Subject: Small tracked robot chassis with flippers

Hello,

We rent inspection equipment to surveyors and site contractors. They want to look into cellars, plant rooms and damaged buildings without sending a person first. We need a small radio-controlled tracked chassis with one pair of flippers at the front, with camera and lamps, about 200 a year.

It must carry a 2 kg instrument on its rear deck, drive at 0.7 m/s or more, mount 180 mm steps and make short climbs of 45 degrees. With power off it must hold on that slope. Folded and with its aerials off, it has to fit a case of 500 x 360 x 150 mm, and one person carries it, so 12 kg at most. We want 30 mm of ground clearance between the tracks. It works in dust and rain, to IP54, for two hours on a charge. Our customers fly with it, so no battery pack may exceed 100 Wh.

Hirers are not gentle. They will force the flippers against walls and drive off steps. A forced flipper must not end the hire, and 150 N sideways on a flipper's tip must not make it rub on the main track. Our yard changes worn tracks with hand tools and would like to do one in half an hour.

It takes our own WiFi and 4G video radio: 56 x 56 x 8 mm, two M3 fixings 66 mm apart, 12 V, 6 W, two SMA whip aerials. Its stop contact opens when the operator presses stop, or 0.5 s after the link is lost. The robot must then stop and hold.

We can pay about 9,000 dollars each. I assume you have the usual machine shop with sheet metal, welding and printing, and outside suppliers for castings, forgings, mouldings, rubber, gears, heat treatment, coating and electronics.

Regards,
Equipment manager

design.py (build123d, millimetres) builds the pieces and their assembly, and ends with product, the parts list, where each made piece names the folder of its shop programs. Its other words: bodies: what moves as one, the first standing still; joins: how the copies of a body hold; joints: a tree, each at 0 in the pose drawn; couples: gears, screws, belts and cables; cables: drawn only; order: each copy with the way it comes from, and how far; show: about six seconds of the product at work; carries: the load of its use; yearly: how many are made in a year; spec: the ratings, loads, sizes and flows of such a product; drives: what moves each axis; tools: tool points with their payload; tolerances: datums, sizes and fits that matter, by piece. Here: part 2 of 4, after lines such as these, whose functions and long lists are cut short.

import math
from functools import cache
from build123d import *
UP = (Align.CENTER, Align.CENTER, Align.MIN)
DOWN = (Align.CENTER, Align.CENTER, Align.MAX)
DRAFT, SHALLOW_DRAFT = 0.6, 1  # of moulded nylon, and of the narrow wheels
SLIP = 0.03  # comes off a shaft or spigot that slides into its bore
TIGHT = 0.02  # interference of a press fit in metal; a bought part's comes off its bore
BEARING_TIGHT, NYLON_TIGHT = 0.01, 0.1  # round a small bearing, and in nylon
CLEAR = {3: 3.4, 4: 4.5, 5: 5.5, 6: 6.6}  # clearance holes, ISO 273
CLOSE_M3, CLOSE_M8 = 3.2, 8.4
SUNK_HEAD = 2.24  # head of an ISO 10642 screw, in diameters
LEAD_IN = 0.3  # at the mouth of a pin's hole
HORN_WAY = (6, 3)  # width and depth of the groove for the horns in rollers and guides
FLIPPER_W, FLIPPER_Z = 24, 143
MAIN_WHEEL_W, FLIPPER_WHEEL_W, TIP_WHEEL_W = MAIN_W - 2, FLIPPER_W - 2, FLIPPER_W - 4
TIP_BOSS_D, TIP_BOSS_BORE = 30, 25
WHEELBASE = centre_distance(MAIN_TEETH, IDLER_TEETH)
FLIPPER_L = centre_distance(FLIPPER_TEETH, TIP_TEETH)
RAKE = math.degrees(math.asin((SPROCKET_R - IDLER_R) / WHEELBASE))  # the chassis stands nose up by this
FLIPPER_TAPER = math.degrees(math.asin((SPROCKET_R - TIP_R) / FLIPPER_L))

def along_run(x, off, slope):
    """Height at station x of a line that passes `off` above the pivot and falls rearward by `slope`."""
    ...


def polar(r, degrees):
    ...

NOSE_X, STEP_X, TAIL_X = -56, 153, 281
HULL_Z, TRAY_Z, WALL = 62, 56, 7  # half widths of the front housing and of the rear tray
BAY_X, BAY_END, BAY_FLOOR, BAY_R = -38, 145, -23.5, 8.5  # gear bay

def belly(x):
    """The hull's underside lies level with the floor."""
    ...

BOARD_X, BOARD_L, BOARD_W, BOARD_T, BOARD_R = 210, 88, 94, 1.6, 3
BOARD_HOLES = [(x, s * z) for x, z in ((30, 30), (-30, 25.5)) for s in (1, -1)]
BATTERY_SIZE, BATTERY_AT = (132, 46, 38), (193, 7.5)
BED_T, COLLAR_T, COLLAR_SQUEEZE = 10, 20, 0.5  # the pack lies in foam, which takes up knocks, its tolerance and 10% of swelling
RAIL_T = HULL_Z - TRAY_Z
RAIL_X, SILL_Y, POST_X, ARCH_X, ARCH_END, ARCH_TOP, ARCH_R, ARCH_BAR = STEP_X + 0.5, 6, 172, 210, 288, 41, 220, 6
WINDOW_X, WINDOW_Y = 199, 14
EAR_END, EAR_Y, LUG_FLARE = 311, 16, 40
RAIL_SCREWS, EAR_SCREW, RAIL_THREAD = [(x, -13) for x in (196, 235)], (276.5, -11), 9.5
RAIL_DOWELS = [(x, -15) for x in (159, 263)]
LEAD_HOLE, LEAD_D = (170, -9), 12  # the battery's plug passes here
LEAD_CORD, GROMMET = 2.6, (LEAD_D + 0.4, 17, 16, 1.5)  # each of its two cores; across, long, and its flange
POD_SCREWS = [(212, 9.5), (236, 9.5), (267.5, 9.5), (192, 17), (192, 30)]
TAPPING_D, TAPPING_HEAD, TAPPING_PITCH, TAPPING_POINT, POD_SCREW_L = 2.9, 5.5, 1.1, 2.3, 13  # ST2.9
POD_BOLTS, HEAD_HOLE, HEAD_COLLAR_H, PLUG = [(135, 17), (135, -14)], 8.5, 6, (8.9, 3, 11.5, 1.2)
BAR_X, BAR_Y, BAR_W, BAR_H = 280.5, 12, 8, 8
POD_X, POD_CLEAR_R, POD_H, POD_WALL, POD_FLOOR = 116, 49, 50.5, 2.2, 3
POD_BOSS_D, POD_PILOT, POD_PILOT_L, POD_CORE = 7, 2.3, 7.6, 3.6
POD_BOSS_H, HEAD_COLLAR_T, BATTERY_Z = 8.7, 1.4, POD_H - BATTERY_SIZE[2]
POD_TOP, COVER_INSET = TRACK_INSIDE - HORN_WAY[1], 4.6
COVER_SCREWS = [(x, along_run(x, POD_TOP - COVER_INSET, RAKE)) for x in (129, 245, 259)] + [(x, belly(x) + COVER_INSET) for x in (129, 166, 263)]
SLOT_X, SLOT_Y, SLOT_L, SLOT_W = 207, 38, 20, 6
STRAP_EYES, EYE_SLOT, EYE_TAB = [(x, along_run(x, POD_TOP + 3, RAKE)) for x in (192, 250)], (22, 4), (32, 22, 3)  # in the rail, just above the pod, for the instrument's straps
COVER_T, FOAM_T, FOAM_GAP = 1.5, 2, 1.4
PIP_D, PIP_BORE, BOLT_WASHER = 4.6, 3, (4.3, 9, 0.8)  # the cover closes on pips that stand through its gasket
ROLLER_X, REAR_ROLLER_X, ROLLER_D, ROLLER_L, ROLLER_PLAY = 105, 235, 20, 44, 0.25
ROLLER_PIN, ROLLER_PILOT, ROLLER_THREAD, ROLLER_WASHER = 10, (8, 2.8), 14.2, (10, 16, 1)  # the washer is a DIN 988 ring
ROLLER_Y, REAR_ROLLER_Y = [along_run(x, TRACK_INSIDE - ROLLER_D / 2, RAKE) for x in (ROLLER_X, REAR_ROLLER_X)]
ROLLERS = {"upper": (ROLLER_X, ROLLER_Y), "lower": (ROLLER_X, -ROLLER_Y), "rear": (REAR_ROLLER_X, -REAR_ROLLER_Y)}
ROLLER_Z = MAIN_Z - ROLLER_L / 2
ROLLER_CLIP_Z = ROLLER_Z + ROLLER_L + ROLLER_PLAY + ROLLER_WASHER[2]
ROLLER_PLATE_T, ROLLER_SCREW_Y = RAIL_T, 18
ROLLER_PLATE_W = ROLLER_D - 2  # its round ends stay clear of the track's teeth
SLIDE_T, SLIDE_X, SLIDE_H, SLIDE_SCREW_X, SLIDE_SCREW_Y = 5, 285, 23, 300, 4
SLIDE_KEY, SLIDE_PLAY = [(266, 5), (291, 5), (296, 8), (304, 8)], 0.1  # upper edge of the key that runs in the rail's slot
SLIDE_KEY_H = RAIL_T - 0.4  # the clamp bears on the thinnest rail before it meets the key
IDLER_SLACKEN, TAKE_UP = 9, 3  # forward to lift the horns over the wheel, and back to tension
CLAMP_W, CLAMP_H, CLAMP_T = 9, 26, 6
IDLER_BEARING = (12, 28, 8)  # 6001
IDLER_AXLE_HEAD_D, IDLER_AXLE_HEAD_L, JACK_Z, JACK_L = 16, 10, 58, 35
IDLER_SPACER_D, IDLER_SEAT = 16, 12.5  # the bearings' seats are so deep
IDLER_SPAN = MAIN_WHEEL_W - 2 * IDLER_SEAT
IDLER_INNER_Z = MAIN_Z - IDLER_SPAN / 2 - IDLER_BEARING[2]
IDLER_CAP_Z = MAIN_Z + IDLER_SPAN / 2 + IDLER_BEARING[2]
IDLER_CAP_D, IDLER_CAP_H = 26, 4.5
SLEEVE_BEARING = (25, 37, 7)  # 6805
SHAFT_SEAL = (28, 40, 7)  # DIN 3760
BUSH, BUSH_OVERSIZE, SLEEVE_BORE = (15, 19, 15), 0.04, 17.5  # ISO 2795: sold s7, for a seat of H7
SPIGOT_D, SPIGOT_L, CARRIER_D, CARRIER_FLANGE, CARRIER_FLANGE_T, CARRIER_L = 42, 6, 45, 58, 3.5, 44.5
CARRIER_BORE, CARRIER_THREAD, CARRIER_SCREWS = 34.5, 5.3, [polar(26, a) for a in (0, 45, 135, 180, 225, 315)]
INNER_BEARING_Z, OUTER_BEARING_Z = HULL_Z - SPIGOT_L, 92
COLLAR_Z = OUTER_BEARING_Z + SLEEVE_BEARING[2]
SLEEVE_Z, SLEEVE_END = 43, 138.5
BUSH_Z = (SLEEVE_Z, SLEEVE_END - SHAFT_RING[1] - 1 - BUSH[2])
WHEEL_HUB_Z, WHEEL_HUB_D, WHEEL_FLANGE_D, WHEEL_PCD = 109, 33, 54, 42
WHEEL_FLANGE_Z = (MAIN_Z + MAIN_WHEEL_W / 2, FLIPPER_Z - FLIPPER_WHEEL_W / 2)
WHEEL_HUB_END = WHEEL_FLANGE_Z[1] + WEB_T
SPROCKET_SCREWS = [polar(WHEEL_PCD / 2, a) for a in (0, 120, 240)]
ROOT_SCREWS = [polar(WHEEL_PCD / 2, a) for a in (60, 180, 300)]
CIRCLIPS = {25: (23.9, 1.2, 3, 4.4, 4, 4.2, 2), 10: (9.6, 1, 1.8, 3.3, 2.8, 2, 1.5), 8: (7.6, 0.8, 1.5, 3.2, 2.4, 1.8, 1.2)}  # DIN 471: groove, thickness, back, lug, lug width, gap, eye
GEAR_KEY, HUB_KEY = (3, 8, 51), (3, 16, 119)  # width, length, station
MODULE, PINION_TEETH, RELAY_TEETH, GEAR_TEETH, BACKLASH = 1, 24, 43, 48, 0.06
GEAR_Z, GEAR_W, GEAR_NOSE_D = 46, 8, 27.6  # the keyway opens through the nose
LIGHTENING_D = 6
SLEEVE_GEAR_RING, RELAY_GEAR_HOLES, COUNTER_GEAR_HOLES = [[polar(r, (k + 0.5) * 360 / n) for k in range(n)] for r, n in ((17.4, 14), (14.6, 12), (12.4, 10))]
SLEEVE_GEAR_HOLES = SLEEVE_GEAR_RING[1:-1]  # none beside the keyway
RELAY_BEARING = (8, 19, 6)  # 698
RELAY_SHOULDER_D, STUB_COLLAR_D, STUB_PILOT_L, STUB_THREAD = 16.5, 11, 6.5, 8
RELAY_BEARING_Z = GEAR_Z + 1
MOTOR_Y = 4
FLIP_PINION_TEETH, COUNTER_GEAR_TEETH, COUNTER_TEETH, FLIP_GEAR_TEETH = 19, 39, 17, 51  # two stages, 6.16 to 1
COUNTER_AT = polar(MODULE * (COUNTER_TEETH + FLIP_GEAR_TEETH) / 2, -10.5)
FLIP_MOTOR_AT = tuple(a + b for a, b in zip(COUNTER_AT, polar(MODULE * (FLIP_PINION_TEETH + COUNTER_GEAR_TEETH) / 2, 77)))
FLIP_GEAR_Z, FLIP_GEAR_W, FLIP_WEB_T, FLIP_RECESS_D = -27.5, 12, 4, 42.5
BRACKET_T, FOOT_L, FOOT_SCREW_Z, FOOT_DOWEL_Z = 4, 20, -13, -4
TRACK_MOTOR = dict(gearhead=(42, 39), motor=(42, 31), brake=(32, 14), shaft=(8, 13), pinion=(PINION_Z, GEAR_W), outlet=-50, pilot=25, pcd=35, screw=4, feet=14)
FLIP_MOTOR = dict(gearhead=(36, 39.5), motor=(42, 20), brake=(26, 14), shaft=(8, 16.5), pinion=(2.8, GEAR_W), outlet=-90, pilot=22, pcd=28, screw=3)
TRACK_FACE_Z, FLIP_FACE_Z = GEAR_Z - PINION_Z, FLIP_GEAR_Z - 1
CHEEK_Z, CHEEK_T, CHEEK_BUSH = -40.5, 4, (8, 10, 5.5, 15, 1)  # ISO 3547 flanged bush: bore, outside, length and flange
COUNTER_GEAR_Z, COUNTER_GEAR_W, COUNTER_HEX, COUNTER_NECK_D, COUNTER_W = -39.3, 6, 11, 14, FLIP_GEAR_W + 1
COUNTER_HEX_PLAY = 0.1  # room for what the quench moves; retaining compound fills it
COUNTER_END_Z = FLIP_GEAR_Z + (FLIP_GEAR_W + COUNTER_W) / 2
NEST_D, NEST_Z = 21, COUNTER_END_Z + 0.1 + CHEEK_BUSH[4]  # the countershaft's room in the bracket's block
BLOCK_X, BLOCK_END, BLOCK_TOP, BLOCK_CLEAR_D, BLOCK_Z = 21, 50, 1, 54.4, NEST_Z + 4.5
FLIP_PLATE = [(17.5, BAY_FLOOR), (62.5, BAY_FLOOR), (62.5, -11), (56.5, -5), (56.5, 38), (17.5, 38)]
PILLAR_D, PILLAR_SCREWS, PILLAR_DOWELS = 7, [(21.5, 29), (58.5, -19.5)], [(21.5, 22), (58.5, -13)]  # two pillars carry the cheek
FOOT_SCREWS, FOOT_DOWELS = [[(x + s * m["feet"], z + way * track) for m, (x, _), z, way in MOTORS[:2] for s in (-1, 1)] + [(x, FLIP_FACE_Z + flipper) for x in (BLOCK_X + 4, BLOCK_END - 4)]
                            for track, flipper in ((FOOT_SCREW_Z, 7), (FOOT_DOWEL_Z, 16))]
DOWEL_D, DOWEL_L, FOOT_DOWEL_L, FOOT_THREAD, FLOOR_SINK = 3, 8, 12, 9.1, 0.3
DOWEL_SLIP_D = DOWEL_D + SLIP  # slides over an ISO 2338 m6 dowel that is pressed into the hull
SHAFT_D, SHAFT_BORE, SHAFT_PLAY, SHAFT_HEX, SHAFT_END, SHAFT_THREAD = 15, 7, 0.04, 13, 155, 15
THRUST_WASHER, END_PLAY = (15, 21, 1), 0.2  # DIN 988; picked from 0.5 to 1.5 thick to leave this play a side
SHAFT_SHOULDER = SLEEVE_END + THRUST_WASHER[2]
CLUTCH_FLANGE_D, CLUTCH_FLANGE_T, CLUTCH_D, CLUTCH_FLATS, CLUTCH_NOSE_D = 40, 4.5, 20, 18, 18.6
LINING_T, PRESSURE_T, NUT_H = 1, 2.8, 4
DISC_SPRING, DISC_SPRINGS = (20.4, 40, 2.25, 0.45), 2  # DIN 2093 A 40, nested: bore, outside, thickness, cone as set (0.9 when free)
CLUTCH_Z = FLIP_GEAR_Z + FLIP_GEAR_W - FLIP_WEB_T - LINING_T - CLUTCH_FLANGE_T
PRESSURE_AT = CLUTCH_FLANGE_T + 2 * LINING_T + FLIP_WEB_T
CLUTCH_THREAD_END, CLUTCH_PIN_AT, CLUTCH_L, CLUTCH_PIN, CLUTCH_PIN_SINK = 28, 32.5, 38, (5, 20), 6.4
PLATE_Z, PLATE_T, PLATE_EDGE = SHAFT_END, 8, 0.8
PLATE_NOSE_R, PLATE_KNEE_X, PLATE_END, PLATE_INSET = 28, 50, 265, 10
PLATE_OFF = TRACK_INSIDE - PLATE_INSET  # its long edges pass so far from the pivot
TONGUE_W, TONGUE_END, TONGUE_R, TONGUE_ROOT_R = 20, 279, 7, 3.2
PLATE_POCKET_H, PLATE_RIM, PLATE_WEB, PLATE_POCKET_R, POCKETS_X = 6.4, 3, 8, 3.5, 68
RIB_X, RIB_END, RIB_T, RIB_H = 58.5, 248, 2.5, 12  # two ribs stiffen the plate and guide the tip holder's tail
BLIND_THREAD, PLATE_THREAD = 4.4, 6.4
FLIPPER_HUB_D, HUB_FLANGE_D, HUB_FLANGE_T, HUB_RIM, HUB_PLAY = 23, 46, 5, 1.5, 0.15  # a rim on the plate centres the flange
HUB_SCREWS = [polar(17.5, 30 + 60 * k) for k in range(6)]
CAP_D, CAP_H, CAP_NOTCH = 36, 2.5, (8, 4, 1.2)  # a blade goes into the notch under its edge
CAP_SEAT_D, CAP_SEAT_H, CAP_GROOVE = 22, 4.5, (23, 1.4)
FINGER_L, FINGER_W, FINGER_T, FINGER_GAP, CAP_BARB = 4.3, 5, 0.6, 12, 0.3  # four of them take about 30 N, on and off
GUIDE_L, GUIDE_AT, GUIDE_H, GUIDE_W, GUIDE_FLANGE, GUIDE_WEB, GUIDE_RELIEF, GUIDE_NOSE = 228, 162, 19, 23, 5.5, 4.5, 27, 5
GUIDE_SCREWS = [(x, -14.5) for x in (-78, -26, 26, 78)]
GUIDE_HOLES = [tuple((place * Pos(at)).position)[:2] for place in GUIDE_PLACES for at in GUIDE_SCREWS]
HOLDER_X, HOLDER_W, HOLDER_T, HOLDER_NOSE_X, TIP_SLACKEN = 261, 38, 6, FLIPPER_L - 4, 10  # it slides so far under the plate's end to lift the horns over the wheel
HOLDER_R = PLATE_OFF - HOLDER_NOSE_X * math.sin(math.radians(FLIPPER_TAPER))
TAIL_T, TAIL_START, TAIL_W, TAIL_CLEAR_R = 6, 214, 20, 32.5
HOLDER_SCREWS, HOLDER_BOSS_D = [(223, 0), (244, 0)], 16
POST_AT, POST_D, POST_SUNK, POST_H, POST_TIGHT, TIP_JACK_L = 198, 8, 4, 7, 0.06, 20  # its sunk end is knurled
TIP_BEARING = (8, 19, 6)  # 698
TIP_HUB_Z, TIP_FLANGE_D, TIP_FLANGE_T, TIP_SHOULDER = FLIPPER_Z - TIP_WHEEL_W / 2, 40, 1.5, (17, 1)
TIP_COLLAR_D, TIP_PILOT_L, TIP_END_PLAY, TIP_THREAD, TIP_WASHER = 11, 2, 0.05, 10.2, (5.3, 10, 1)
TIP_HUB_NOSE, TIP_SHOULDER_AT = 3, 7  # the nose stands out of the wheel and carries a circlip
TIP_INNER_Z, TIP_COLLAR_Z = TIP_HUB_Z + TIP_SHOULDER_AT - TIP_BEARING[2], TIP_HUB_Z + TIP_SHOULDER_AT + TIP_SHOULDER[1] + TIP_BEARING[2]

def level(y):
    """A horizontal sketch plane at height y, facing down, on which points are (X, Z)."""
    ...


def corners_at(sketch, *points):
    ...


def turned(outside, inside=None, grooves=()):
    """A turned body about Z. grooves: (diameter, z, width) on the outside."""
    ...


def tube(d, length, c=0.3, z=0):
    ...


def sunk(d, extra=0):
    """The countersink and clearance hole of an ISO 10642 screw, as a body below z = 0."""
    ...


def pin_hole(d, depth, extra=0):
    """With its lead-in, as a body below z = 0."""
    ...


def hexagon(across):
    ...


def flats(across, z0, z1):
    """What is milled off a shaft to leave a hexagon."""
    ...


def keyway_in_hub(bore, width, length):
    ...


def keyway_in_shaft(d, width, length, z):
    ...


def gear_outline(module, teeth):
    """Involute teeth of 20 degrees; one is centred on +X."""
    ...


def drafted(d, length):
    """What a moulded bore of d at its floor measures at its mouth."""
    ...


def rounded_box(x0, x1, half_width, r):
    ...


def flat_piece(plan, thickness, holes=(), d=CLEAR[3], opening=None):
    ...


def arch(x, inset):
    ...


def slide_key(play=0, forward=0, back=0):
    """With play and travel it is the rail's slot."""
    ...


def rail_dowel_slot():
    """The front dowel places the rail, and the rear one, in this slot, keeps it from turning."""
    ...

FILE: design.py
def make_side_rail():
    window_end, slot, dowel_slot = ARCH_END - ARCH_BAR - 1, slide_key(SLIDE_PLAY, IDLER_SLACKEN, TAKE_UP), rail_dowel_slot()
    sinks = [(turned([(d, (d - head) / 2), (head, 0)]), places) for d, head, places in ((CLEAR[3], TAPPING_HEAD, POD_SCREWS), (ROLLER_PILOT[0], 5 * SUNK_HEAD, [ROLLERS["rear"]]))]
    apex = (REAR_ROLLER_X, -REAR_ROLLER_Y - ROLLER_D / 2 / math.sin(math.radians(LUG_FLARE)))  # lug for the rear roller
    before, behind = [(x, belly(x)) for x in (REAR_ROLLER_X + s * (belly(REAR_ROLLER_X) - apex[1]) * math.tan(math.radians(LUG_FLARE)) for s in (-1, 1))]
    with BuildPart() as rail:
        with BuildSketch() as plan:
            with BuildLine():
                Polyline((ARCH_X, ARCH_TOP), (POST_X, ARCH_TOP), (POST_X, SILL_Y), (RAIL_X, SILL_Y), (RAIL_X, belly(RAIL_X)), before, apex, behind, (TAIL_X, belly(TAIL_X)),
                         (ARCH_END, -EAR_Y), (EAR_END, -EAR_Y), (EAR_END, EAR_Y), (ARCH_END, EAR_Y), (ARCH_END, arch(ARCH_END, 0)))
                RadiusArc((ARCH_X, ARCH_TOP), (ARCH_END, arch(ARCH_END, 0)), ARCH_R)
            make_face()
            fillet([v for v in plan.vertices() if abs(v.X - ARCH_X) > 1 and v.Y > apex[1] + 1], 1.5)
            fillet(corners_at(plan, apex), ROLLER_D / 2)
            with Locations(*[(x, y - 5) for x, y in STRAP_EYES]):
                RectangleRounded(*EYE_TAB)
        extrude(amount=RAIL_T)
        with BuildSketch() as window:
            with BuildLine():
                Polyline((ARCH_X, ARCH_TOP - ARCH_BAR), (WINDOW_X, ARCH_TOP - ARCH_BAR), (WINDOW_X, WINDOW_Y), (window_end, WINDOW_Y + 4), (window_end, arch(window_end, ARCH_BAR)))
                RadiusArc((ARCH_X, ARCH_TOP - ARCH_BAR), (window_end, arch(window_end, ARCH_BAR)), ARCH_R - ARCH_BAR)
            make_face()
            fillet([v for v in window.vertices() if abs(v.X - ARCH_X) > 1], 2)
            add(slot)
            add(dowel_slot)
            with Locations(*STRAP_EYES):
                SlotOverall(*EYE_SLOT)
            for places, d in ((RAIL_SCREWS + [EAR_SCREW, (BAR_X, BAR_Y)], CLEAR[4]), (RAIL_DOWELS[:1], DOWEL_D), ([LEAD_HOLE], LEAD_D), (POD_SCREWS, CLEAR[3]), ([ROLLERS["rear"]], ROLLER_PILOT[0])):
                with Locations(*places):
                    Circle(d / 2)
        extrude(amount=RAIL_T, mode=Mode.SUBTRACT)
        for sink, places in sinks:
            with Locations(*[Location((*at, z), (turn, 0, 0)) for at in places for z, turn in ((RAIL_T, 0), (0, 180))]):  # sunk in both faces, so one rail serves either side
                add(sink, mode=Mode.SUBTRACT)
    return rail.part


BAR_THREAD = 10


def make_cross_bar():
    with BuildPart() as bar:
        Box(BAR_W, BAR_H, 2 * TRAY_Z)
        with Locations((0, 0, TRAY_Z), (0, 0, -TRAY_Z)):
            Cylinder(4 / 2, 2 * (BAR_THREAD + 1.5), mode=Mode.SUBTRACT)
    return bar.part


def pod_plan(inset=0):
    """It backs the track's upper run between the rollers and the idler, and is flush with the belly."""
    top = lambda x: along_run(x, POD_TOP - inset, RAKE)
    x0, x1 = POD_X + inset, WHEELBASE - IDLER_SLACKEN
    with BuildSketch() as plan:
        Polygon((x0, belly(x0) + inset), (x1, belly(x1) + inset), (x1, top(x1)), (x0, top(x0)), align=None)
        with Locations((x1, 0)):
            Circle(POD_CLEAR_R + inset, mode=Mode.SUBTRACT)
        fillet(plan.vertices().filter_by(lambda v: v.X < x0 + 1), 5 - inset)
        fillet(plan.vertices().filter_by(lambda v: v.X > COVER_SCREWS[-1][0]), 1.2 if inset else 1.5)
    return plan.sketch


def strap_slot(width):
    with BuildSketch() as slot:
        with Locations((SLOT_X, SLOT_Y)):
            SlotCenterToCenter(SLOT_L - SLOT_W, width)
    return slot.sketch


def both_ways(points):
    return sorted({(x, s * y) for x, y in points for s in (1, -1)})


def pod_room():
    """The battery's room at the rim, between the cover's bosses and the wall of the slot."""
    inside = pod_plan(POD_WALL)
    with BuildSketch() as room:
        add(inside)
        for (x, y), length, width in [(at, POD_BOSS_D, POD_BOSS_D) for at in COVER_SCREWS] + [((SLOT_X, SLOT_Y), SLOT_L + 2 * POD_WALL - 1, SLOT_W + 2 * POD_WALL - 1)]:
            with Locations((x, y + math.copysign(width / 2, y))):
                RectangleRounded(length, 2 * width, width / 2 - 0.2, mode=Mode.SUBTRACT)
    return room.sketch


@cache
def make_left_pod():
    """A cup whose floor lies on z = 0."""
    plan, room, slot = pod_plan(), pod_room(), strap_slot(SLOT_W)
    with BuildPart() as pod:
        with BuildSketch(Plane.XY.offset(POD_H)):
            add(plan)
        extrude(amount=-POD_H, taper=DRAFT)
        with BuildSketch(Plane.XY.offset(POD_H)):
            add(room)
        extrude(amount=POD_FLOOR - POD_H, taper=DRAFT, mode=Mode.SUBTRACT)
        with Locations(*[(*at, POD_FLOOR) for at in POD_SCREWS]):
            Cone(drafted(POD_BOSS_D, POD_BOSS_H) / 2, POD_BOSS_D / 2, POD_BOSS_H - POD_FLOOR, align=UP)
        with Locations(*RAIL_SCREWS):  # collars for the plugs over the rail's screws
            Cylinder(HEAD_HOLE / 2 + HEAD_COLLAR_T, HEAD_COLLAR_H, align=UP)
            Cylinder(HEAD_HOLE / 2, HEAD_COLLAR_H, align=UP, mode=Mode.SUBTRACT)
        extrude(slot, amount=POD_H, taper=DRAFT, mode=Mode.SUBTRACT)
        with Locations(*POD_SCREWS):
            Cone(POD_PILOT / 2, drafted(POD_PILOT, -POD_PILOT_L) / 2, POD_PILOT_L, align=UP, mode=Mode.SUBTRACT)
        with Locations(*COVER_SCREWS):  # the cover's bosses are cored out from the floor
            Cone(drafted(POD_CORE, POD_H) / 2, POD_CORE / 2, POD_H - POD_PILOT_L - 2, align=UP, mode=Mode.SUBTRACT)
            with Locations((0, 0, POD_H)):
                Cone(drafted(PIP_D, FOAM_GAP) / 2, PIP_D / 2, FOAM_GAP, align=UP)
                Cylinder(PIP_BORE / 2, FOAM_GAP, align=UP, mode=Mode.SUBTRACT)
                Cone(drafted(POD_PILOT, -POD_PILOT_L) / 2, POD_PILOT / 2, POD_PILOT_L, align=DOWN, mode=Mode.SUBTRACT)
        for places, d in (([LEAD_HOLE], LEAD_D), (POD_BOLTS, CLEAR[4])):
            with Locations(*places):
                Cylinder(d / 2, POD_FLOOR, align=UP, mode=Mode.SUBTRACT)
    return pod.part


def make_right_pod():
    left = make_left_pod()
    with BuildPart() as pod:
        add(left)
        mirror(about=Plane.XY, mode=Mode.REPLACE)
    return pod.part


def make_pod_cover():
    return flat_piece(pod_plan(), COVER_T, COVER_SCREWS, CLOSE_M3, strap_slot(SLOT_W - 1))


def make_pod_gasket():
    return flat_piece(pod_plan(), FOAM_T, COVER_SCREWS, PIP_D, strap_slot(SLOT_W - 1))  # seals the pod and presses on the battery


LEAD_RISE_X = BATTERY_AT[0] - (BATTERY_SIZE[0] + LEAD_CORD) / 2  # the lead runs down the pack's front end


def make_battery_bed():
    room = pod_room()
    with BuildPart() as bed:
        with BuildSketch():
            add(room)
            for places, d in ((POD_SCREWS, POD_BOSS_D + 0.5), (RAIL_SCREWS + POD_BOLTS, PLUG[2] + 0.5), ([LEAD_HOLE], GROMMET[2] + 1)):
                with Locations(*places):
                    Circle(d / 2, mode=Mode.SUBTRACT)
            SlotCenterPoint(((LEAD_HOLE[0] + LEAD_RISE_X + 2) / 2, LEAD_HOLE[1]), LEAD_HOLE, 3 * LEAD_CORD, mode=Mode.SUBTRACT)
        extrude(amount=BED_T)
    return bed.part


def make_battery_collar():
    room = pod_room()
    with BuildPart() as collar:
        with BuildSketch():
            add(room)
            with Locations(BATTERY_AT):
                RectangleRounded(*[size - 2 * COLLAR_SQUEEZE for size in BATTERY_SIZE[:2]], 1, mode=Mode.SUBTRACT)
            with Locations((LEAD_RISE_X + 2, LEAD_HOLE[1])):
                Circle(1.5 * LEAD_CORD, mode=Mode.SUBTRACT)
        extrude(amount=COLLAR_T)
    return collar.part


def make_roller_plate():
    sink = sunk(5)
    with BuildPart() as plate:
        with BuildSketch():
            SlotCenterToCenter(2 * ROLLER_Y, ROLLER_PLATE_W, rotation=90)
            for y, d in ((ROLLER_Y, ROLLER_PILOT[0]), (ROLLER_SCREW_Y, CLEAR[4])):
                with Locations((0, y), (0, -y)):
                    Circle(d / 2, mode=Mode.SUBTRACT)
        extrude(amount=ROLLER_PLATE_T)
        with Locations(*[Location((0, s * ROLLER_Y, 0), (180, 0, 0)) for s in (1, -1)]):
            add(sink, mode=Mode.SUBTRACT)
    return plate.part


ROLLER = tube(ROLLER_D, ROLLER_L, 1), tube(ROLLER_PIN + 0.1, ROLLER_L), [(ROLLER_D - 2 * HORN_WAY[1], (ROLLER_L - HORN_WAY[0]) / 2, HORN_WAY[0])]


def make_roller():
    return turned(*ROLLER)


def pin_outline(seat):
    """Its collar is screwed against a face at z = seat. Outside and circlip groove."""
    (pilot, length), (groove, thick), shoulder = ROLLER_PILOT, CIRCLIPS[ROLLER_PIN][:2], ROLLER_Z - ROLLER_PLAY
    outside = [(pilot - SLIP, seat - length, 0.3), (pilot - SLIP, seat), *tube(ROLLER_D - 1, shoulder - seat, 0.3, seat), (ROLLER_PIN - SLIP, shoulder), (ROLLER_PIN - SLIP, ROLLER_CLIP_Z + thick + 1.5, 0.4)]
    return outside, [(groove, ROLLER_CLIP_Z, thick + 0.1)]


def roller_pin(seat):
    outside, grooves = pin_outline(seat)
    blank = turned(outside, None, grooves)
    with BuildPart() as pin:
        add(blank)
        with Locations((0, 0, outside[0][1])):
            Cylinder(5 / 2, ROLLER_THREAD + 1.5, align=UP, mode=Mode.SUBTRACT)
    return pin.part


def make_roller_pin():
    return roller_pin(HULL_Z + ROLLER_PLATE_T)


def make_rear_roller_pin():
    return roller_pin(HULL_Z)


# ================================================================ idler axle
def slide_plan():
    """In the rail's frame; its nose passes between the rail's screws."""
    neck = SLIDE_KEY[0][1]
    upper = [(SLIDE_X, neck), SLIDE_KEY[1], (SLIDE_SCREW_X - 2, SLIDE_H / 2), (WHEELBASE, SLIDE_H / 2)]
    with BuildSketch() as plan:
        Polygon(*[(x, -y) for x, y in upper], *upper[::-1], align=None)
        fillet(corners_at(plan, *both_ways(upper[1:3])), 4.5)
        with Locations((WHEELBASE, 0)):
            Circle(SLIDE_H / 2)
    return plan.sketch


def make_idler_slide():
    plan, key = slide_plan(), slide_key()
    with BuildPart() as slide:
        extrude(plan, amount=SLIDE_T, dir=(0, 0, 1))
        extrude(key, amount=SLIDE_KEY_H, dir=(0, 0, -1))
        for places, d in (([(WHEELBASE, 0)], IDLER_BEARING[0]), (both_ways([(SLIDE_SCREW_X, SLIDE_SCREW_Y)]), 4)):
            with Locations(*places):
                Cylinder(d / 2, 2 * RAIL_T, mode=Mode.SUBTRACT)
    return slide.part


def make_slide_clamp():
    return flat_piece(rounded_box(-CLAMP_W / 2, CLAMP_W / 2, CLAMP_H / 2, 1.5), CLAMP_T, [(0, s * SLIDE_SCREW_Y) for s in (1, -1)], CLEAR[4])


IDLER_AXLE_L, IDLER_AXLE_THREAD = IDLER_CAP_Z - HULL_Z - 0.5, 13.5
IDLER_AXLE = tube(IDLER_AXLE_HEAD_D, IDLER_AXLE_HEAD_L, 0.6, -IDLER_AXLE_HEAD_L) + [(IDLER_BEARING[0] - 0.01, 0), (IDLER_BEARING[0] - 0.01, IDLER_AXLE_L, 0.5)]
SHORT_SPACER_L = IDLER_INNER_Z - HULL_Z - SLIDE_T
SHORT_SPACER, LONG_SPACER = [(tube(IDLER_SPACER_D, length, 0.2), tube(IDLER_BEARING[0] + 0.1, length, 0.2)) for length in (SHORT_SPACER_L, IDLER_SPAN)]
IDLER_CAP = ([(IDLER_SPACER_D, 0), (IDLER_SPACER_D, 0.8), (IDLER_CAP_D, 0.8), (IDLER_CAP_D, IDLER_CAP_H - 1.5), (IDLER_CAP_D - 7, IDLER_CAP_H)],
             [(CLEAR[6], 0), (CLEAR[6], IDLER_CAP_H - (6 * SUNK_HEAD - CLEAR[6]) / 2), (6 * SUNK_HEAD, IDLER_CAP_H)])


def make_idler_axle():
    blank = turned(IDLER_AXLE)
    with BuildPart() as axle:
        add(blank)
        with Locations((0, 0, IDLER_AXLE_L)):
            Cylinder(6 / 2, IDLER_AXLE_THREAD + 2, align=DOWN, mode=Mode.SUBTRACT)
        with Locations(Location((0, 0, JACK_Z - HULL_Z), (0, 90, 0))):
            Cylinder(4 / 2, 2 * IDLER_AXLE_HEAD_D, mode=Mode.SUBTRACT)
    return axle.part


def make_short_spacer():
    return turned(*SHORT_SPACER)


def make_long_spacer():
    return turned(*LONG_SPACER)


def make_idler_cap():
    return turned(*IDLER_CAP)


# ================================================================ drive sleeve
def carrier_outline():
    """z = 0 lies on the hull's side."""
    seat, width = SLEEVE_BEARING[1] - BEARING_TIGHT, SLEEVE_BEARING[2]
    seal = CARRIER_L - SHAFT_SEAL[2]
    outside = [(SPIGOT_D - SLIP, -SPIGOT_L, 0.6), (SPIGOT_D - SLIP, 0), *tube(CARRIER_FLANGE, CARRIER_FLANGE_T), (CARRIER_D, CARRIER_FLANGE_T), (CARRIER_D, CARRIER_L, 0.5)]
    inside = [(seat, -SPIGOT_L, 0.4), (seat, width - SPIGOT_L), (CARRIER_BORE, width - SPIGOT_L), (CARRIER_BORE, OUTER_BEARING_Z - HULL_Z),
              (seat, OUTER_BEARING_Z - HULL_Z), (seat, seal, 0.3), (SHAFT_SEAL[1], seal), (SHAFT_SEAL[1], CARRIER_L, 0.6)]
    return outside, inside


def make_bearing_carrier():
    blank = turned(*carrier_outline())
    with BuildPart() as carrier:
        add(blank)
        with Locations(*CARRIER_SCREWS):
            Cylinder(CLEAR[3] / 2, CARRIER_FLANGE_T, align=UP, mode=Mode.SUBTRACT)
    return carrier.part


def sleeve_outline():
    """z = 0 is its inner end. Outside, inside and circlip grooves."""
    d, z = SLEEVE_BEARING[0], lambda station: station - SLEEVE_Z
    groove, thick = CIRCLIPS[d][:2]
    outside = [(d - SLIP, 0, 0.4), (d - SLIP, z(INNER_BEARING_Z)), (d + 0.01, z(INNER_BEARING_Z)), (d + 0.01, z(COLLAR_Z)), (SHAFT_SEAL[0], z(COLLAR_Z)),
               (SHAFT_SEAL[0], z(WHEEL_HUB_Z), 0.6), (d - SLIP, z(WHEEL_HUB_Z)), (d - SLIP, z(SLEEVE_END), 0.4)]
    inner, outer = z(BUSH_Z[0] + BUSH[2]), z(BUSH_Z[1])  # each bush is pressed to a shoulder
    inside = [(BUSH[1], 0, 0.4), (BUSH[1], inner), (SLEEVE_BORE, inner), (SLEEVE_BORE, outer), (BUSH[1], outer), (BUSH[1], z(SLEEVE_END), 0.4)]
    return outside, inside, [(groove, z(GEAR_Z) - thick - 0.1, thick + 0.1), (groove, z(WHEEL_HUB_END), thick + 0.1)]


def make_drive_sleeve():
    blank = turned(*sleeve_outline())
    keyways = [keyway_in_shaft(SLEEVE_BEARING[0], w, length, z - SLEEVE_Z) for w, length, z in (GEAR_KEY, HUB_KEY)]
    with BuildPart() as sleeve:
        add(blank)
        add(keyways, mode=Mode.SUBTRACT)
    return sleeve.part


WHEEL_HUB_L = WHEEL_HUB_END - WHEEL_HUB_Z
WHEEL_FLANGE_AT, WHEEL_FLANGE_T = WHEEL_FLANGE_Z[0] - WHEEL_HUB_Z, WHEEL_FLANGE_Z[1] - WHEEL_FLANGE_Z[0]
WHEEL_HUB = ([(WHEEL_HUB_D, 0, 0.5), (WHEEL_HUB_D, WHEEL_FLANGE_AT), *tube(WHEEL_FLANGE_D, WHEEL_FLANGE_T, 0.4, WHEEL_FLANGE_AT), (WHEEL_HUB_D, WHEEL_FLANGE_AT + WHEEL_FLANGE_T), (WHEEL_HUB_D, WHEEL_HUB_L, 0.5)],
             tube(SLEEVE_BEARING[0], WHEEL_HUB_L))


def make_wheel_hub():
    blank, keyway = turned(*WHEEL_HUB), keyway_in_hub(SLEEVE_BEARING[0], HUB_KEY[0], WHEEL_HUB_L)
    with BuildPart() as hub:
        add(blank)
        add(keyway, mode=Mode.SUBTRACT)
        with Locations(*SPROCKET_SCREWS, *ROOT_SCREWS):
            Cylinder(4 / 2, WHEEL_HUB_L, align=UP, mode=Mode.SUBTRACT)
    return hub.part


# ================================================================ gearing
def gear(module, teeth, width, outline, key=None, holes=()):
    """Teeth on z = 0 to width, cut in the turned blank."""
    blank, toothed = turned(*outline), gear_outline(module, teeth)
    keyway = key and keyway_in_hub(outline[1][0][0], key, outline[0][-1][1])
    with BuildPart() as wheel:
        extrude(toothed, amount=outline[0][-1][1])
        add(blank, mode=Mode.INTERSECT)
        if key:
            add(keyway, mode=Mode.SUBTRACT)
        for at in holes:
            with Locations(at):
                Cylinder(LIGHTENING_D / 2, width, align=UP, mode=Mode.SUBTRACT)
    return wheel.part


def tip_d(module, teeth):
    return module * (teeth + 2)


def blank_of(module, teeth, width):
    return [(tip_d(module, teeth), 0), (tip_d(module, teeth), width)]


SLEEVE_GEAR_L = INNER_BEARING_Z - GEAR_Z
SLEEVE_GEAR = blank_of(MODULE, GEAR_TEETH, GEAR_W) + [(GEAR_NOSE_D + 1, GEAR_W), (GEAR_NOSE_D, GEAR_W + 0.5), (GEAR_NOSE_D, SLEEVE_GEAR_L)], tube(SLEEVE_BEARING[0], SLEEVE_GEAR_L)
RELAY_SEAT = RELAY_BEARING_Z + RELAY_BEARING[2] - GEAR_Z
RELAY_GEAR = blank_of(MODULE, RELAY_TEETH, GEAR_W), [(RELAY_BEARING[1] - BEARING_TIGHT, 0, 0.4), (RELAY_BEARING[1] - BEARING_TIGHT, RELAY_SEAT), (RELAY_SHOULDER_D, RELAY_SEAT), (RELAY_SHOULDER_D, GEAR_W)]
TRACK_PINION = blank_of(MODULE, PINION_TEETH, GEAR_W), tube(TRACK_MOTOR["shaft"][0] + SLIP, GEAR_W)  # keyed, and held by retaining compound
FLIPPER_PINION = blank_of(MODULE, FLIP_PINION_TEETH, GEAR_W), tube(FLIP_MOTOR["shaft"][0] + SLIP, GEAR_W)
COUNTER_GEAR = blank_of(MODULE, COUNTER_GEAR_TEETH, COUNTER_GEAR_W), tube(COUNTER_HEX - 0.2, COUNTER_GEAR_W, 0.5)
JOURNAL_D, COUNTER_SEAT_D, COUNTER_NECK_Z = CHEEK_BUSH[0], 12.5, COUNTER_GEAR_Z + COUNTER_GEAR_W
COUNTERSHAFT = [(JOURNAL_D, COUNTER_GEAR_Z - CHEEK_BUSH[2], 0.4), (JOURNAL_D, COUNTER_GEAR_Z), (COUNTER_SEAT_D, COUNTER_GEAR_Z, 0.8), (COUNTER_SEAT_D, COUNTER_NECK_Z), (COUNTER_NECK_D, COUNTER_NECK_Z),
                (COUNTER_NECK_D, COUNTER_END_Z - COUNTER_W), *[(d, COUNTER_END_Z - COUNTER_W + z) for d, z in blank_of(MODULE, COUNTER_TEETH, COUNTER_W)],
                (JOURNAL_D, COUNTER_END_Z), (JOURNAL_D, COUNTER_END_Z + CHEEK_BUSH[2], 0.4)]
FLIP_WEB_AT = FLIP_GEAR_W - FLIP_WEB_T
FLIPPER_GEAR = blank_of(MODULE, FLIP_GEAR_TEETH, FLIP_GEAR_W), [(FLIP_RECESS_D, 0, 0.4), (FLIP_RECESS_D, FLIP_WEB_AT - 0.6), (FLIP_RECESS_D - 1.2, FLIP_WEB_AT), *tube(CLUTCH_D + SHAFT_PLAY, FLIP_WEB_T, 0.3, FLIP_WEB_AT)]


def make_sleeve_gear():
    return gear(MODULE, GEAR_TEETH, GEAR_W, SLEEVE_GEAR, GEAR_KEY[0], SLEEVE_GEAR_HOLES)

def make_relay_gear():
    return gear(MODULE, RELAY_TEETH, GEAR_W, RELAY_GEAR, holes=RELAY_GEAR_HOLES)


def make_track_pinion():
    return gear(MODULE, PINION_TEETH, GEAR_W, TRACK_PINION, 3)


def make_flipper_pinion():
    return gear(MODULE, FLIP_PINION_TEETH, GEAR_W, FLIPPER_PINION, 3)


def make_counter_gear():
    blank, bore = gear(MODULE, COUNTER_GEAR_TEETH, COUNTER_GEAR_W, COUNTER_GEAR, holes=COUNTER_GEAR_HOLES), hexagon(COUNTER_HEX)
    with BuildPart() as wheel:
        add(blank)
        extrude(bore, amount=COUNTER_GEAR_W, mode=Mode.SUBTRACT)
    return wheel.part


def make_countershaft():
    blank, teeth, seat = turned(COUNTERSHAFT), gear_outline(MODULE, COUNTER_TEETH), flats(COUNTER_HEX - COUNTER_HEX_PLAY, COUNTER_GEAR_Z, COUNTER_NECK_Z)
    with BuildPart() as shaft:
        extrude(teeth, amount=COUNTERSHAFT[0][1])
        add(blank, mode=Mode.INTERSECT)
        add(seat, mode=Mode.SUBTRACT)
    return shaft.part


def make_flipper_gear():
    return gear(MODULE, FLIP_GEAR_TEETH, FLIP_GEAR_W, FLIPPER_GEAR)


def stub_outline():
    """z = 0 lies on the inside of the hull's wall. Outside and circlip groove."""
    d, _, width = RELAY_BEARING
    seat = RELAY_BEARING_Z - HULL_Z + WALL
    groove, thick = CIRCLIPS[d][:2]
    outside = [(d + 0.005, seat - thick - 0.8, 0.2), (d + 0.005, seat + width), (STUB_COLLAR_D, seat + width), (STUB_COLLAR_D, 0), (d - TIGHT, 0), (d - TIGHT, STUB_PILOT_L, 0.4)]
    return outside, [(groove, seat - thick - 0.1, thick + 0.1)]


def make_gear_stub():
    outside, grooves = stub_outline()
    blank = turned(outside, None, grooves)
    with BuildPart() as stub:
        add(blank)
        with Locations((0, 0, STUB_PILOT_L)):
            Cylinder(4 / 2, STUB_THREAD + 1.5, align=DOWN, mode=Mode.SUBTRACT)
    return stub.part


def face_holes(motor):
    return [polar(motor["pcd"] / 2, 45 + 90 * k) for k in range(4)]


def make_track_bracket():
    """The gearhead's face lies on z = 0, its shaft on the Z axis."""
    motor = TRACK_MOTOR
    half, floor, sink = motor["gearhead"][0] / 2, BAY_FLOOR - MOTOR_Y, sunk(motor["screw"])
    with BuildPart() as bracket:
        with BuildSketch() as plate:
            with Locations((0, floor)):
                Rectangle(2 * half, half - floor, align=(Align.CENTER, Align.MIN))
            fillet(plate.vertices().group_by(Axis.Y)[-1], 4)
            Circle(motor["pilot"] / 2, mode=Mode.SUBTRACT)
        extrude(amount=BRACKET_T)
        with Locations(*[(*at, BRACKET_T) for at in face_holes(motor)]):
            add(sink, mode=Mode.SUBTRACT)
        with BuildSketch(level(floor)):
            with Locations((0, 0)):
                Rectangle(2 * half, FOOT_L, align=(Align.CENTER, Align.MAX))
            for z, d in ((FOOT_SCREW_Z, 4), (FOOT_DOWEL_Z, DOWEL_SLIP_D)):
                with Locations((motor["feet"], z), (-motor["feet"], z)):
                    Circle(d / 2, mode=Mode.SUBTRACT)
        extrude(amount=floor + half + 0.5)
    return bracket.part


FLIP_FACE_SCREWS = [(FLIP_MOTOR_AT[0] + x, FLIP_MOTOR_AT[1] + y) for x, y in face_holes(FLIP_MOTOR)]
FLIP_PLATE_Z, PILLAR_THREAD = FLIP_FACE_Z - BRACKET_T, 7


def flip_plate():
    with BuildSketch() as plan:
        Polygon(*FLIP_PLATE, align=None)
        fillet(corners_at(plan, *FLIP_PLATE[3:]), 6.5)
    return plan.sketch


def flip_block():
    with BuildSketch() as plan:
        with Locations((BLOCK_X, BAY_FLOOR)):
            Rectangle(BLOCK_END - BLOCK_X, BLOCK_TOP - BAY_FLOOR, align=(Align.MIN, Align.MIN))
        Circle(BLOCK_CLEAR_D / 2, mode=Mode.SUBTRACT)
    return plan.sketch


def pillars():
    with BuildSketch() as plan:
        for (x, y), dowel in zip(PILLAR_SCREWS, PILLAR_DOWELS):
            SlotCenterPoint((x, (y + dowel[1]) / 2), dowel, PILLAR_D)
    return plan.sketch


def make_flipper_bracket():
    """In the chassis frame: the motor's plate, a block with the countershaft's inner bearing, and the pillars."""
    plate, block, posts, sink, dowel_seat = flip_plate(), flip_block(), pillars(), sunk(3), pin_hole(DOWEL_D - TIGHT, DOWEL_L - CHEEK_T)
    nest = turned([(NEST_D, FLIP_PLATE_Z), (NEST_D, NEST_Z), (CHEEK_BUSH[1] + 2 * LEAD_IN, NEST_Z), (CHEEK_BUSH[1], NEST_Z + LEAD_IN), (CHEEK_BUSH[1], BLOCK_Z)])
    with BuildPart() as bracket:
        for plan, z in ((plate, FLIP_PLATE_Z), (block, BLOCK_Z), (posts, CHEEK_Z)):
            with BuildSketch(Plane.XY.offset(FLIP_FACE_Z)):
                add(plan)
            extrude(amount=z - FLIP_FACE_Z)
        with Locations(COUNTER_AT):
            add(nest, mode=Mode.SUBTRACT)
        with Locations((*FLIP_MOTOR_AT, FLIP_PLATE_Z)):
            Cylinder(FLIP_MOTOR["pilot"] / 2, BRACKET_T, align=UP, mode=Mode.SUBTRACT)
        for hole, places, z in ((sink, FLIP_FACE_SCREWS, FLIP_PLATE_Z), (dowel_seat, PILLAR_DOWELS, CHEEK_Z)):
            with Locations(*[Location((*at, z), (180, 0, 0)) for at in places]):
                add(hole, mode=Mode.SUBTRACT)
        with Locations(*[(*at, CHEEK_Z) for at in PILLAR_SCREWS]):
            Cylinder(3 / 2, PILLAR_THREAD + 0.8, align=UP, mode=Mode.SUBTRACT)
        for places, d, depth in ((FOOT_SCREWS[4:], 4, FOOT_THREAD + 1.1), (FOOT_DOWELS[4:], DOWEL_SLIP_D, FOOT_DOWEL_L / 2)):
            with BuildSketch(level(BAY_FLOOR)):
                with Locations(*places):
                    Circle(d / 2)
            extrude(amount=-depth, mode=Mode.SUBTRACT)
    return bracket.part


def make_gear_cheek():
    """Carries the outer ends of the motor's shaft and of the countershaft."""
    sink, seat = sunk(3), pin_hole(CHEEK_BUSH[1], CHEEK_T)
    (x0, y0), (x1, y1), edge = PILLAR_SCREWS[0], PILLAR_SCREWS[1], 4
    right, left = FLIP_MOTOR_AT[0] + 9, COUNTER_AT[0] - 9
    with BuildPart() as cheek:
        with BuildSketch(Plane.XY.offset(CHEEK_Z)) as plan:
            Polygon((x0 - edge, y0 + edge), (x0 - edge, y0 - 10), (left, COUNTER_AT[1] - 7), (x1, y1 - edge), (x1 + edge, y1 - edge), (x1 + edge, y1 + 9), (right, y0 + edge), align=None)
            fillet(plan.vertices(), 3)
            with Locations(*PILLAR_DOWELS):
                Circle(DOWEL_D / 2, mode=Mode.SUBTRACT)
        extrude(amount=-CHEEK_T)
        with Locations((*FLIP_MOTOR_AT, CHEEK_Z), (*COUNTER_AT, CHEEK_Z)):
            add(seat, mode=Mode.SUBTRACT)
        with Locations(*[Location((*at, CHEEK_Z - CHEEK_T), (180, 0, 0)) for at in PILLAR_SCREWS]):
            add(sink, mode=Mode.SUBTRACT)
    return cheek.part


# ================================================================ flipper shaft and slip clutch
SHAFT = tube(SHAFT_D - SHAFT_PLAY, 2 * SHAFT_END, 1.1, -SHAFT_END), [(SHAFT_BORE, -SHAFT_END), (SHAFT_BORE, SHAFT_END)]


def cross_hole(d, z):
    """For the clutch's pin, through a round of d at z."""
    pin = CLUTCH_PIN[0]
    return Location((0, d / 2, z), (-90, 0, 0)) * turned([(pin, -d), (pin, (pin - CLUTCH_PIN_SINK) / 2), (CLUTCH_PIN_SINK + 2, 1)])


def make_flipper_shaft():
    blank, ends = turned(*SHAFT), [flats(SHAFT_HEX - SLIP, s * SHAFT_SHOULDER, s * SHAFT_END) for s in (1, -1)]
    hole = cross_hole(SHAFT_D, CLUTCH_Z + CLUTCH_PIN_AT)
    with BuildPart() as shaft:
        add(blank)
        add(ends, mode=Mode.SUBTRACT)  # in line, so that both flippers stand at one angle
        with Locations((0, 0, SHAFT_END), (0, 0, -SHAFT_END)):
            Cylinder(8 / 2, 2 * SHAFT_THREAD, mode=Mode.SUBTRACT)
        add(hole, mode=Mode.SUBTRACT)
    return shaft.part


CLUTCH_HUB = ([*tube(CLUTCH_FLANGE_D, CLUTCH_FLANGE_T), (CLUTCH_D, CLUTCH_FLANGE_T), (CLUTCH_D, CLUTCH_THREAD_END, (CLUTCH_D - CLUTCH_NOSE_D) / 2), (CLUTCH_NOSE_D, CLUTCH_L, 0.3)],
              tube(SHAFT_D, CLUTCH_L))  # the thread is M20 x 1
FLATS_AT = PRESSURE_AT - LINING_T / 2


def make_clutch_hub():
    blank, hole = turned(*CLUTCH_HUB), cross_hole(CLUTCH_NOSE_D, CLUTCH_PIN_AT)
    with BuildPart() as hub:
        add(blank)
        with Locations(*[(s * (CLUTCH_FLATS / 2 + 2), 0, FLATS_AT) for s in (1, -1)]):  # flats that drive the pressure plate
            Box(4, CLUTCH_D, CLUTCH_L, align=UP, mode=Mode.SUBTRACT)
        add(hole, mode=Mode.SUBTRACT)
    return hub.part


def make_friction_disc():
    return make_ring(CLUTCH_D + 0.3, CLUTCH_FLANGE_D, LINING_T)


def make_pressure_plate():
    with BuildSketch() as bore:
        Circle(CLUTCH_D / 2 + 0.15)
        Rectangle(CLUTCH_FLATS + 0.2, 2 * CLUTCH_D, mode=Mode.INTERSECT)
    with BuildPart() as plate:
        with BuildSketch():
            Circle(DISC_SPRING[1] / 2)
            add(bore.sketch, mode=Mode.SUBTRACT)
        extrude(amount=PRESSURE_T)
    return plate.part


# ================================================================ flipper
def plate_edge(x, inset=0):
    return along_run(x, PLATE_OFF - inset, FLIPPER_TAPER)


def plate_plan():
    knee = (PLATE_KNEE_X, plate_edge(PLATE_KNEE_X))
    touch = polar(PLATE_NOSE_R, math.degrees(math.atan2(knee[1], knee[0]) + math.acos(PLATE_NOSE_R / math.hypot(*knee))))
    upper = [touch, knee, (PLATE_END, plate_edge(PLATE_END)), (PLATE_END, TONGUE_W / 2), (TONGUE_END, TONGUE_W / 2)]
    with BuildSketch() as plan:
        with BuildLine():
            Polyline(*upper, *[(x, -y) for x, y in upper[::-1]])
            ThreePointArc(touch, (-PLATE_NOSE_R, 0), (touch[0], -touch[1]))
        make_face()
        for at, r in zip(upper[1:], (10, 1.2, TONGUE_ROOT_R, TONGUE_R)):
            fillet(corners_at(plan, *both_ways([at])), r)
    return plan.sketch


RIB_Y, HOLDER_SEAT_H = TAIL_W / 2 + SLIDE_PLAY, HOLDER_T + 0.2


def plate_ribs():
    with BuildSketch() as ribs:
        with Locations(*both_ways([((RIB_X + RIB_END) / 2, RIB_Y + RIB_T / 2)])):
            SlotOverall(RIB_END - RIB_X, RIB_T)
    return ribs.sketch


def plate_pockets():
    """One between the ribs, and a row on each side between the webs that take the guides' screws."""
    webs = sorted(x for x, y in GUIDE_HOLES if y > 0)
    with BuildSketch() as pockets:
        for x0, x1 in zip([POCKETS_X] + [x + PLATE_WEB / 2 for x in webs], [x - PLATE_WEB / 2 for x in webs]):
            Polygon((x0, RIB_Y + RIB_T), (x1, RIB_Y + RIB_T), (x1, plate_edge(x1, PLATE_RIM)), (x0, plate_edge(x0, PLATE_RIM)), align=None)
        mirror(about=Plane.XZ)
        with Locations((POCKETS_X, 0)):
            Rectangle(POST_AT - POST_D - POCKETS_X, 2 * RIB_Y, align=(Align.MIN, Align.CENTER))
        fillet(pockets.vertices(), PLATE_POCKET_R)
    return pockets.sketch


def holder_seat():
    return rounded_box(HOLDER_X - TIP_SLACKEN, TONGUE_END + 2 * PLATE_POCKET_R, HOLDER_W / 2 + 2 * SLIDE_PLAY, PLATE_POCKET_R)


def make_flipper_plate():
    """Its back lies on z = 0, the pivot on the Z axis."""
    plan, ribs, pockets, seat, floor = plate_plan(), plate_ribs(), plate_pockets(), holder_seat(), PLATE_T - CAP_SEAT_H
    bore = turned([(CLOSE_M8, 0), (CLOSE_M8, floor), (CAP_GROOVE[0], floor), (CAP_GROOVE[0], floor + CAP_GROOVE[1]), (CAP_SEAT_D, floor + CAP_GROOVE[1]), (CAP_SEAT_D, PLATE_T - LEAD_IN), (CAP_SEAT_D + 2 * LEAD_IN, PLATE_T)])
    with BuildPart() as plate:
        extrude(plan, amount=PLATE_T, dir=(0, 0, 1))
        chamfer(plate.edges().group_by(Axis.Z)[-1], PLATE_EDGE)
        extrude(ribs, amount=RIB_H, dir=(0, 0, -1))
        with BuildSketch():
            Circle(HUB_FLANGE_D / 2 + HUB_RIM)
            Circle(HUB_FLANGE_D / 2, mode=Mode.SUBTRACT)
        extrude(amount=-HUB_RIM)
        extrude(pockets, amount=PLATE_POCKET_H, dir=(0, 0, 1), mode=Mode.SUBTRACT)
        extrude(seat, amount=HOLDER_SEAT_H, dir=(0, 0, 1), mode=Mode.SUBTRACT)
        add(bore, mode=Mode.SUBTRACT)
        for places, d, depth in ((GUIDE_HOLES, 3, PLATE_THREAD + 0.8), (HUB_SCREWS + HOLDER_SCREWS, 4, PLATE_THREAD + 1.1), ([(POST_AT, 0)], POST_D, POST_SUNK + 0.6)):
            with Locations(*places):
                Cylinder(d / 2, depth, align=UP, mode=Mode.SUBTRACT)
    return plate.part


def guide_plan():
    """Its running face lies on y = 0."""
    end, step = GUIDE_L / 2, GUIDE_L / 2 - GUIDE_RELIEF
    right = [(step, -GUIDE_H), (step, -PLATE_INSET), (end, -PLATE_INSET), (end, -GUIDE_NOSE), (end - GUIDE_NOSE, 0)]
    with BuildSketch() as plan:
        Polygon(*right, *[(-x, y) for x, y in right[::-1]], align=None)
        fillet(corners_at(plan, (step, -PLATE_INSET), (-step, -PLATE_INSET)), 4.5)
    return plan.sketch


def make_track_guide():
    """An angle section; its outer face lies on z = 0."""
    plan = guide_plan()
    with BuildPart() as guide:
        extrude(plan, amount=GUIDE_W, dir=(0, 0, -1))
        with Locations((0, -GUIDE_FLANGE, -GUIDE_WEB)):
            Box(GUIDE_L, GUIDE_H, GUIDE_W, align=(Align.CENTER, Align.MAX, Align.MAX), mode=Mode.SUBTRACT)
        with Locations((0, 0, FLIPPER_Z - PLATE_Z)):
            Box(GUIDE_L, 2 * HORN_WAY[1], HORN_WAY[0], mode=Mode.SUBTRACT)
        with Locations(*GUIDE_SCREWS):
            Cylinder(CLEAR[3] / 2, GUIDE_WEB, align=DOWN, mode=Mode.SUBTRACT)
    return guide.part


def holder_face():
    """What shows of the tip holder: it comes out from under the plate's end, and carries on its edges."""
    dx, dy = polar(HOLDER_R, 90 - FLIPPER_TAPER)
    knee = HOLDER_NOSE_X + dx - (HOLDER_W / 2 - dy) / math.tan(math.radians(FLIPPER_TAPER))
    upper = [(HOLDER_NOSE_X + dx, dy), (knee, HOLDER_W / 2), (HOLDER_X, HOLDER_W / 2)]
    with BuildSketch() as plan:
        with BuildLine():
            Polyline(*upper, *[(x, -y) for x, y in upper[::-1]])
            ThreePointArc(upper[0], (HOLDER_NOSE_X + HOLDER_R, 0), (HOLDER_NOSE_X + dx, -dy))
        make_face()
        fillet(corners_at(plan, *both_ways(upper[2:])), PLATE_POCKET_R)
    return plan.sketch


def holder_tail():
    """Lies behind the plate, between its ribs."""
    with BuildSketch() as plan:
        with Locations((TAIL_START, 0)):
            Rectangle(FLIPPER_L - TAIL_START, TAIL_W, align=(Align.MIN, Align.CENTER))
        with Locations((FLIPPER_L, 0)):
            Circle(TAIL_CLEAR_R, mode=Mode.SUBTRACT)
        fillet(plan.vertices().group_by(Axis.X)[0], 2)
    return plan.sketch


def holder_slots():
    with BuildSketch() as slots:
        with Locations(*[(x + (TIP_SLACKEN - TAKE_UP) / 2, y) for x, y in HOLDER_SCREWS]):
            SlotCenterToCenter(TIP_SLACKEN + TAKE_UP, CLEAR[4])
    return slots.sketch


def make_tip_holder():
    """In the flipper plate's frame."""
    face, tail, slots = holder_face(), holder_tail(), holder_slots()
    with BuildPart() as holder:
        extrude(face, amount=HOLDER_T, dir=(0, 0, 1))
        chamfer(holder.edges().group_by(Axis.Z)[-1], PLATE_EDGE)
        extrude(tail, amount=TAIL_T, dir=(0, 0, -1))
        extrude(slots, amount=TAIL_T, dir=(0, 0, -1), mode=Mode.SUBTRACT)
        with Locations((FLIPPER_L, 0, -TAIL_T)):
            Cylinder(HOLDER_BOSS_D / 2, TAIL_T, align=UP)
            Cylinder(TIP_BEARING[0] / 2, TIP_PILOT_L + 0.3, align=UP, mode=Mode.SUBTRACT)
            Cylinder(5 / 2, TIP_THREAD + 1.2, align=UP, mode=Mode.SUBTRACT)
    return holder.part


JACK_POST = tube(POST_D + POST_TIGHT, POST_SUNK + POST_H, 0.4, -POST_H)
TIP_HUB_L, TIP_SEAT = TIP_WHEEL_W + TIP_FLANGE_T, TIP_BEARING[1] - BEARING_TIGHT
TIP_HUB = ([(TIP_BOSS_BORE + NYLON_TIGHT, -TIP_HUB_NOSE, 0.5), (TIP_BOSS_BORE + NYLON_TIGHT, TIP_WHEEL_W), (TIP_FLANGE_D, TIP_WHEEL_W), (TIP_FLANGE_D, TIP_HUB_L, 0.4)],
           [(TIP_SEAT, -TIP_HUB_NOSE, 0.3), (TIP_SEAT, TIP_SHOULDER_AT), (TIP_SHOULDER[0], TIP_SHOULDER_AT), (TIP_SHOULDER[0], TIP_SHOULDER_AT + TIP_SHOULDER[1]),
            (TIP_SEAT, TIP_SHOULDER_AT + TIP_SHOULDER[1]), (TIP_SEAT, TIP_HUB_L, 0.3)])
TIP_CLIP = CIRCLIPS[TIP_BOSS_BORE]
TIP_GROOVES = [(TIP_CLIP[0], -TIP_CLIP[1] - 0.1, TIP_CLIP[1] + 0.1)]
TIP_SEAT_L, TIP_COLLAR_T = TIP_COLLAR_Z - TIP_INNER_Z + TIP_END_PLAY, PLATE_Z - TAIL_T - TIP_COLLAR_Z
TIP_AXLE = ([(TIP_BEARING[0] - 0.01, -TIP_SEAT_L, 0.3), (TIP_BEARING[0] - 0.01, 0), (TIP_COLLAR_D, 0), (TIP_COLLAR_D, TIP_COLLAR_T), (TIP_BEARING[0] - SLIP, TIP_COLLAR_T), (TIP_BEARING[0] - SLIP, TIP_COLLAR_T + TIP_PILOT_L, 0.3)],
            [(5.2, -TIP_SEAT_L), (5.2, TIP_COLLAR_T + TIP_PILOT_L)])
FLIPPER_HUB_L = PLATE_Z - SHAFT_SHOULDER - END_PLAY  # the end screw draws the plate against the shaft's end face, and the hub touches no shoulder
HUB_FLANGE_AT = FLIPPER_HUB_L - HUB_FLANGE_T
FLIPPER_HUB = [(FLIPPER_HUB_D, 0, 0.5), (FLIPPER_HUB_D, HUB_FLANGE_AT), *tube(HUB_FLANGE_D - HUB_PLAY, HUB_FLANGE_T, 0.4, HUB_FLANGE_AT)], tube(SHAFT_HEX - 0.2, FLIPPER_HUB_L, 0.5)
FINGER_D, BARB_D, BARB_Z = CAP_SEAT_D - 0.1, CAP_SEAT_D + 2 * CAP_BARB, CAP_GROOVE[1] - CAP_SEAT_H
BARB = [(FINGER_D - 0.3, -FINGER_L), (BARB_D, BARB_Z - 0.5), (BARB_D, BARB_Z - (BARB_D - FINGER_D) / 2), (FINGER_D, BARB_Z)]  # a ramp to go on, and one of 45 degrees to come off
PIVOT_CAP = [*BARB, (FINGER_D, 0), (CAP_D, 0), (CAP_D, CAP_H, 0.6)], [(FINGER_D - 2 * FINGER_T, -FINGER_L), (FINGER_D - 2 * FINGER_T, 0), (0, 0), (0, CAP_H)]


def make_jack_post():
    blank = turned(JACK_POST)
    with BuildPart() as post:
        add(blank)
        with Locations(Location((0, 0, -TAIL_T / 2), (0, 90, 0))):
            Cylinder(3 / 2, 2 * POST_D, mode=Mode.SUBTRACT)
    return post.part


def make_tip_hub():
    return turned(*TIP_HUB, TIP_GROOVES)


def make_tip_axle():
    return turned(*TIP_AXLE)


def make_flipper_hub():
    blank, bore, sink = turned(*FLIPPER_HUB), hexagon(SHAFT_HEX), sunk(4)
    with BuildPart() as hub:
        add(blank)
        extrude(bore, amount=FLIPPER_HUB_L, mode=Mode.SUBTRACT)
        with Locations(*[Location((*at, HUB_FLANGE_AT), (180, 0, 0)) for at in HUB_SCREWS]):
            add(sink, mode=Mode.SUBTRACT)
    return hub.part


def finger_gaps():
    with BuildSketch() as gaps:
        with GridLocations(FINGER_W + FINGER_GAP, FINGER_W + FINGER_GAP, 2, 2):
            RectangleRounded(FINGER_GAP, FINGER_GAP, 3.3)
    return gaps.sketch


def cap_notch():
    width, reach, _ = CAP_NOTCH
    with BuildSketch() as notch:
        with Locations((0, reach - width - CAP_D / 2)):
            SlotOverall(2 * width, width, rotation=90)
    return notch.sketch


def make_pivot_cap():
    blank, gaps, notch = turned(*PIVOT_CAP), finger_gaps(), cap_notch()
    with BuildPart() as cap:
        add(blank)
        extrude(gaps, amount=-FINGER_L, mode=Mode.SUBTRACT)
        extrude(notch, amount=CAP_NOTCH[2], mode=Mode.SUBTRACT)
    return cap.part


def make_control_board():
    return flat_piece(rounded_box(-BOARD_L / 2, BOARD_L / 2, BOARD_W / 2, BOARD_R), BOARD_T, BOARD_HOLES, CLOSE_M3)


# ================================================================ bought parts
HEX_KEY = {"cap": {3: 2.5, 4: 3}, "button": {3: 2, 4: 2.5, 5: 3, 8: 5}, "sunk": {3: 2, 4: 2.5, 5: 3, 6: 4}, "set": {3: 1.5, 4: 2}}


def socketed(body, across, top, depth):
    with BuildPart() as screw:
        add(body)
        with BuildSketch(Plane.XY.offset(top)):
            RegularPolygon(across / 2, 6, major_radius=False)
        extrude(amount=-depth, mode=Mode.SUBTRACT)
    return screw.part


def make_cap_screw(d, length):  # ISO 4762
    head = 1.5 * d + 1
    return socketed(turned([(d, -length, 0.12 * d), (d, 0), (head, 0), (head, d, 0.08 * d)]), HEX_KEY["cap"][d], d, 0.55 * d)


def make_button_screw(d, length):  # ISO 7380
    dome = [(1.9 * d, 0), (1.9 * d, 0.08 * d), (1.73 * d, 0.22 * d), (1.33 * d, 0.41 * d), (0.85 * d, 0.55 * d)]
    return socketed(turned([(d, -length, 0.12 * d), (d, 0), *dome]), HEX_KEY["button"][d], 0.55 * d, 0.35 * d)


def make_sunk_screw(d, length):  # ISO 10642
    return socketed(turned([(d, -length, 0.1 * d), (d, (d - SUNK_HEAD * d) / 2), (SUNK_HEAD * d, 0)]), HEX_KEY["sunk"][d], 0, 0.44 * d)
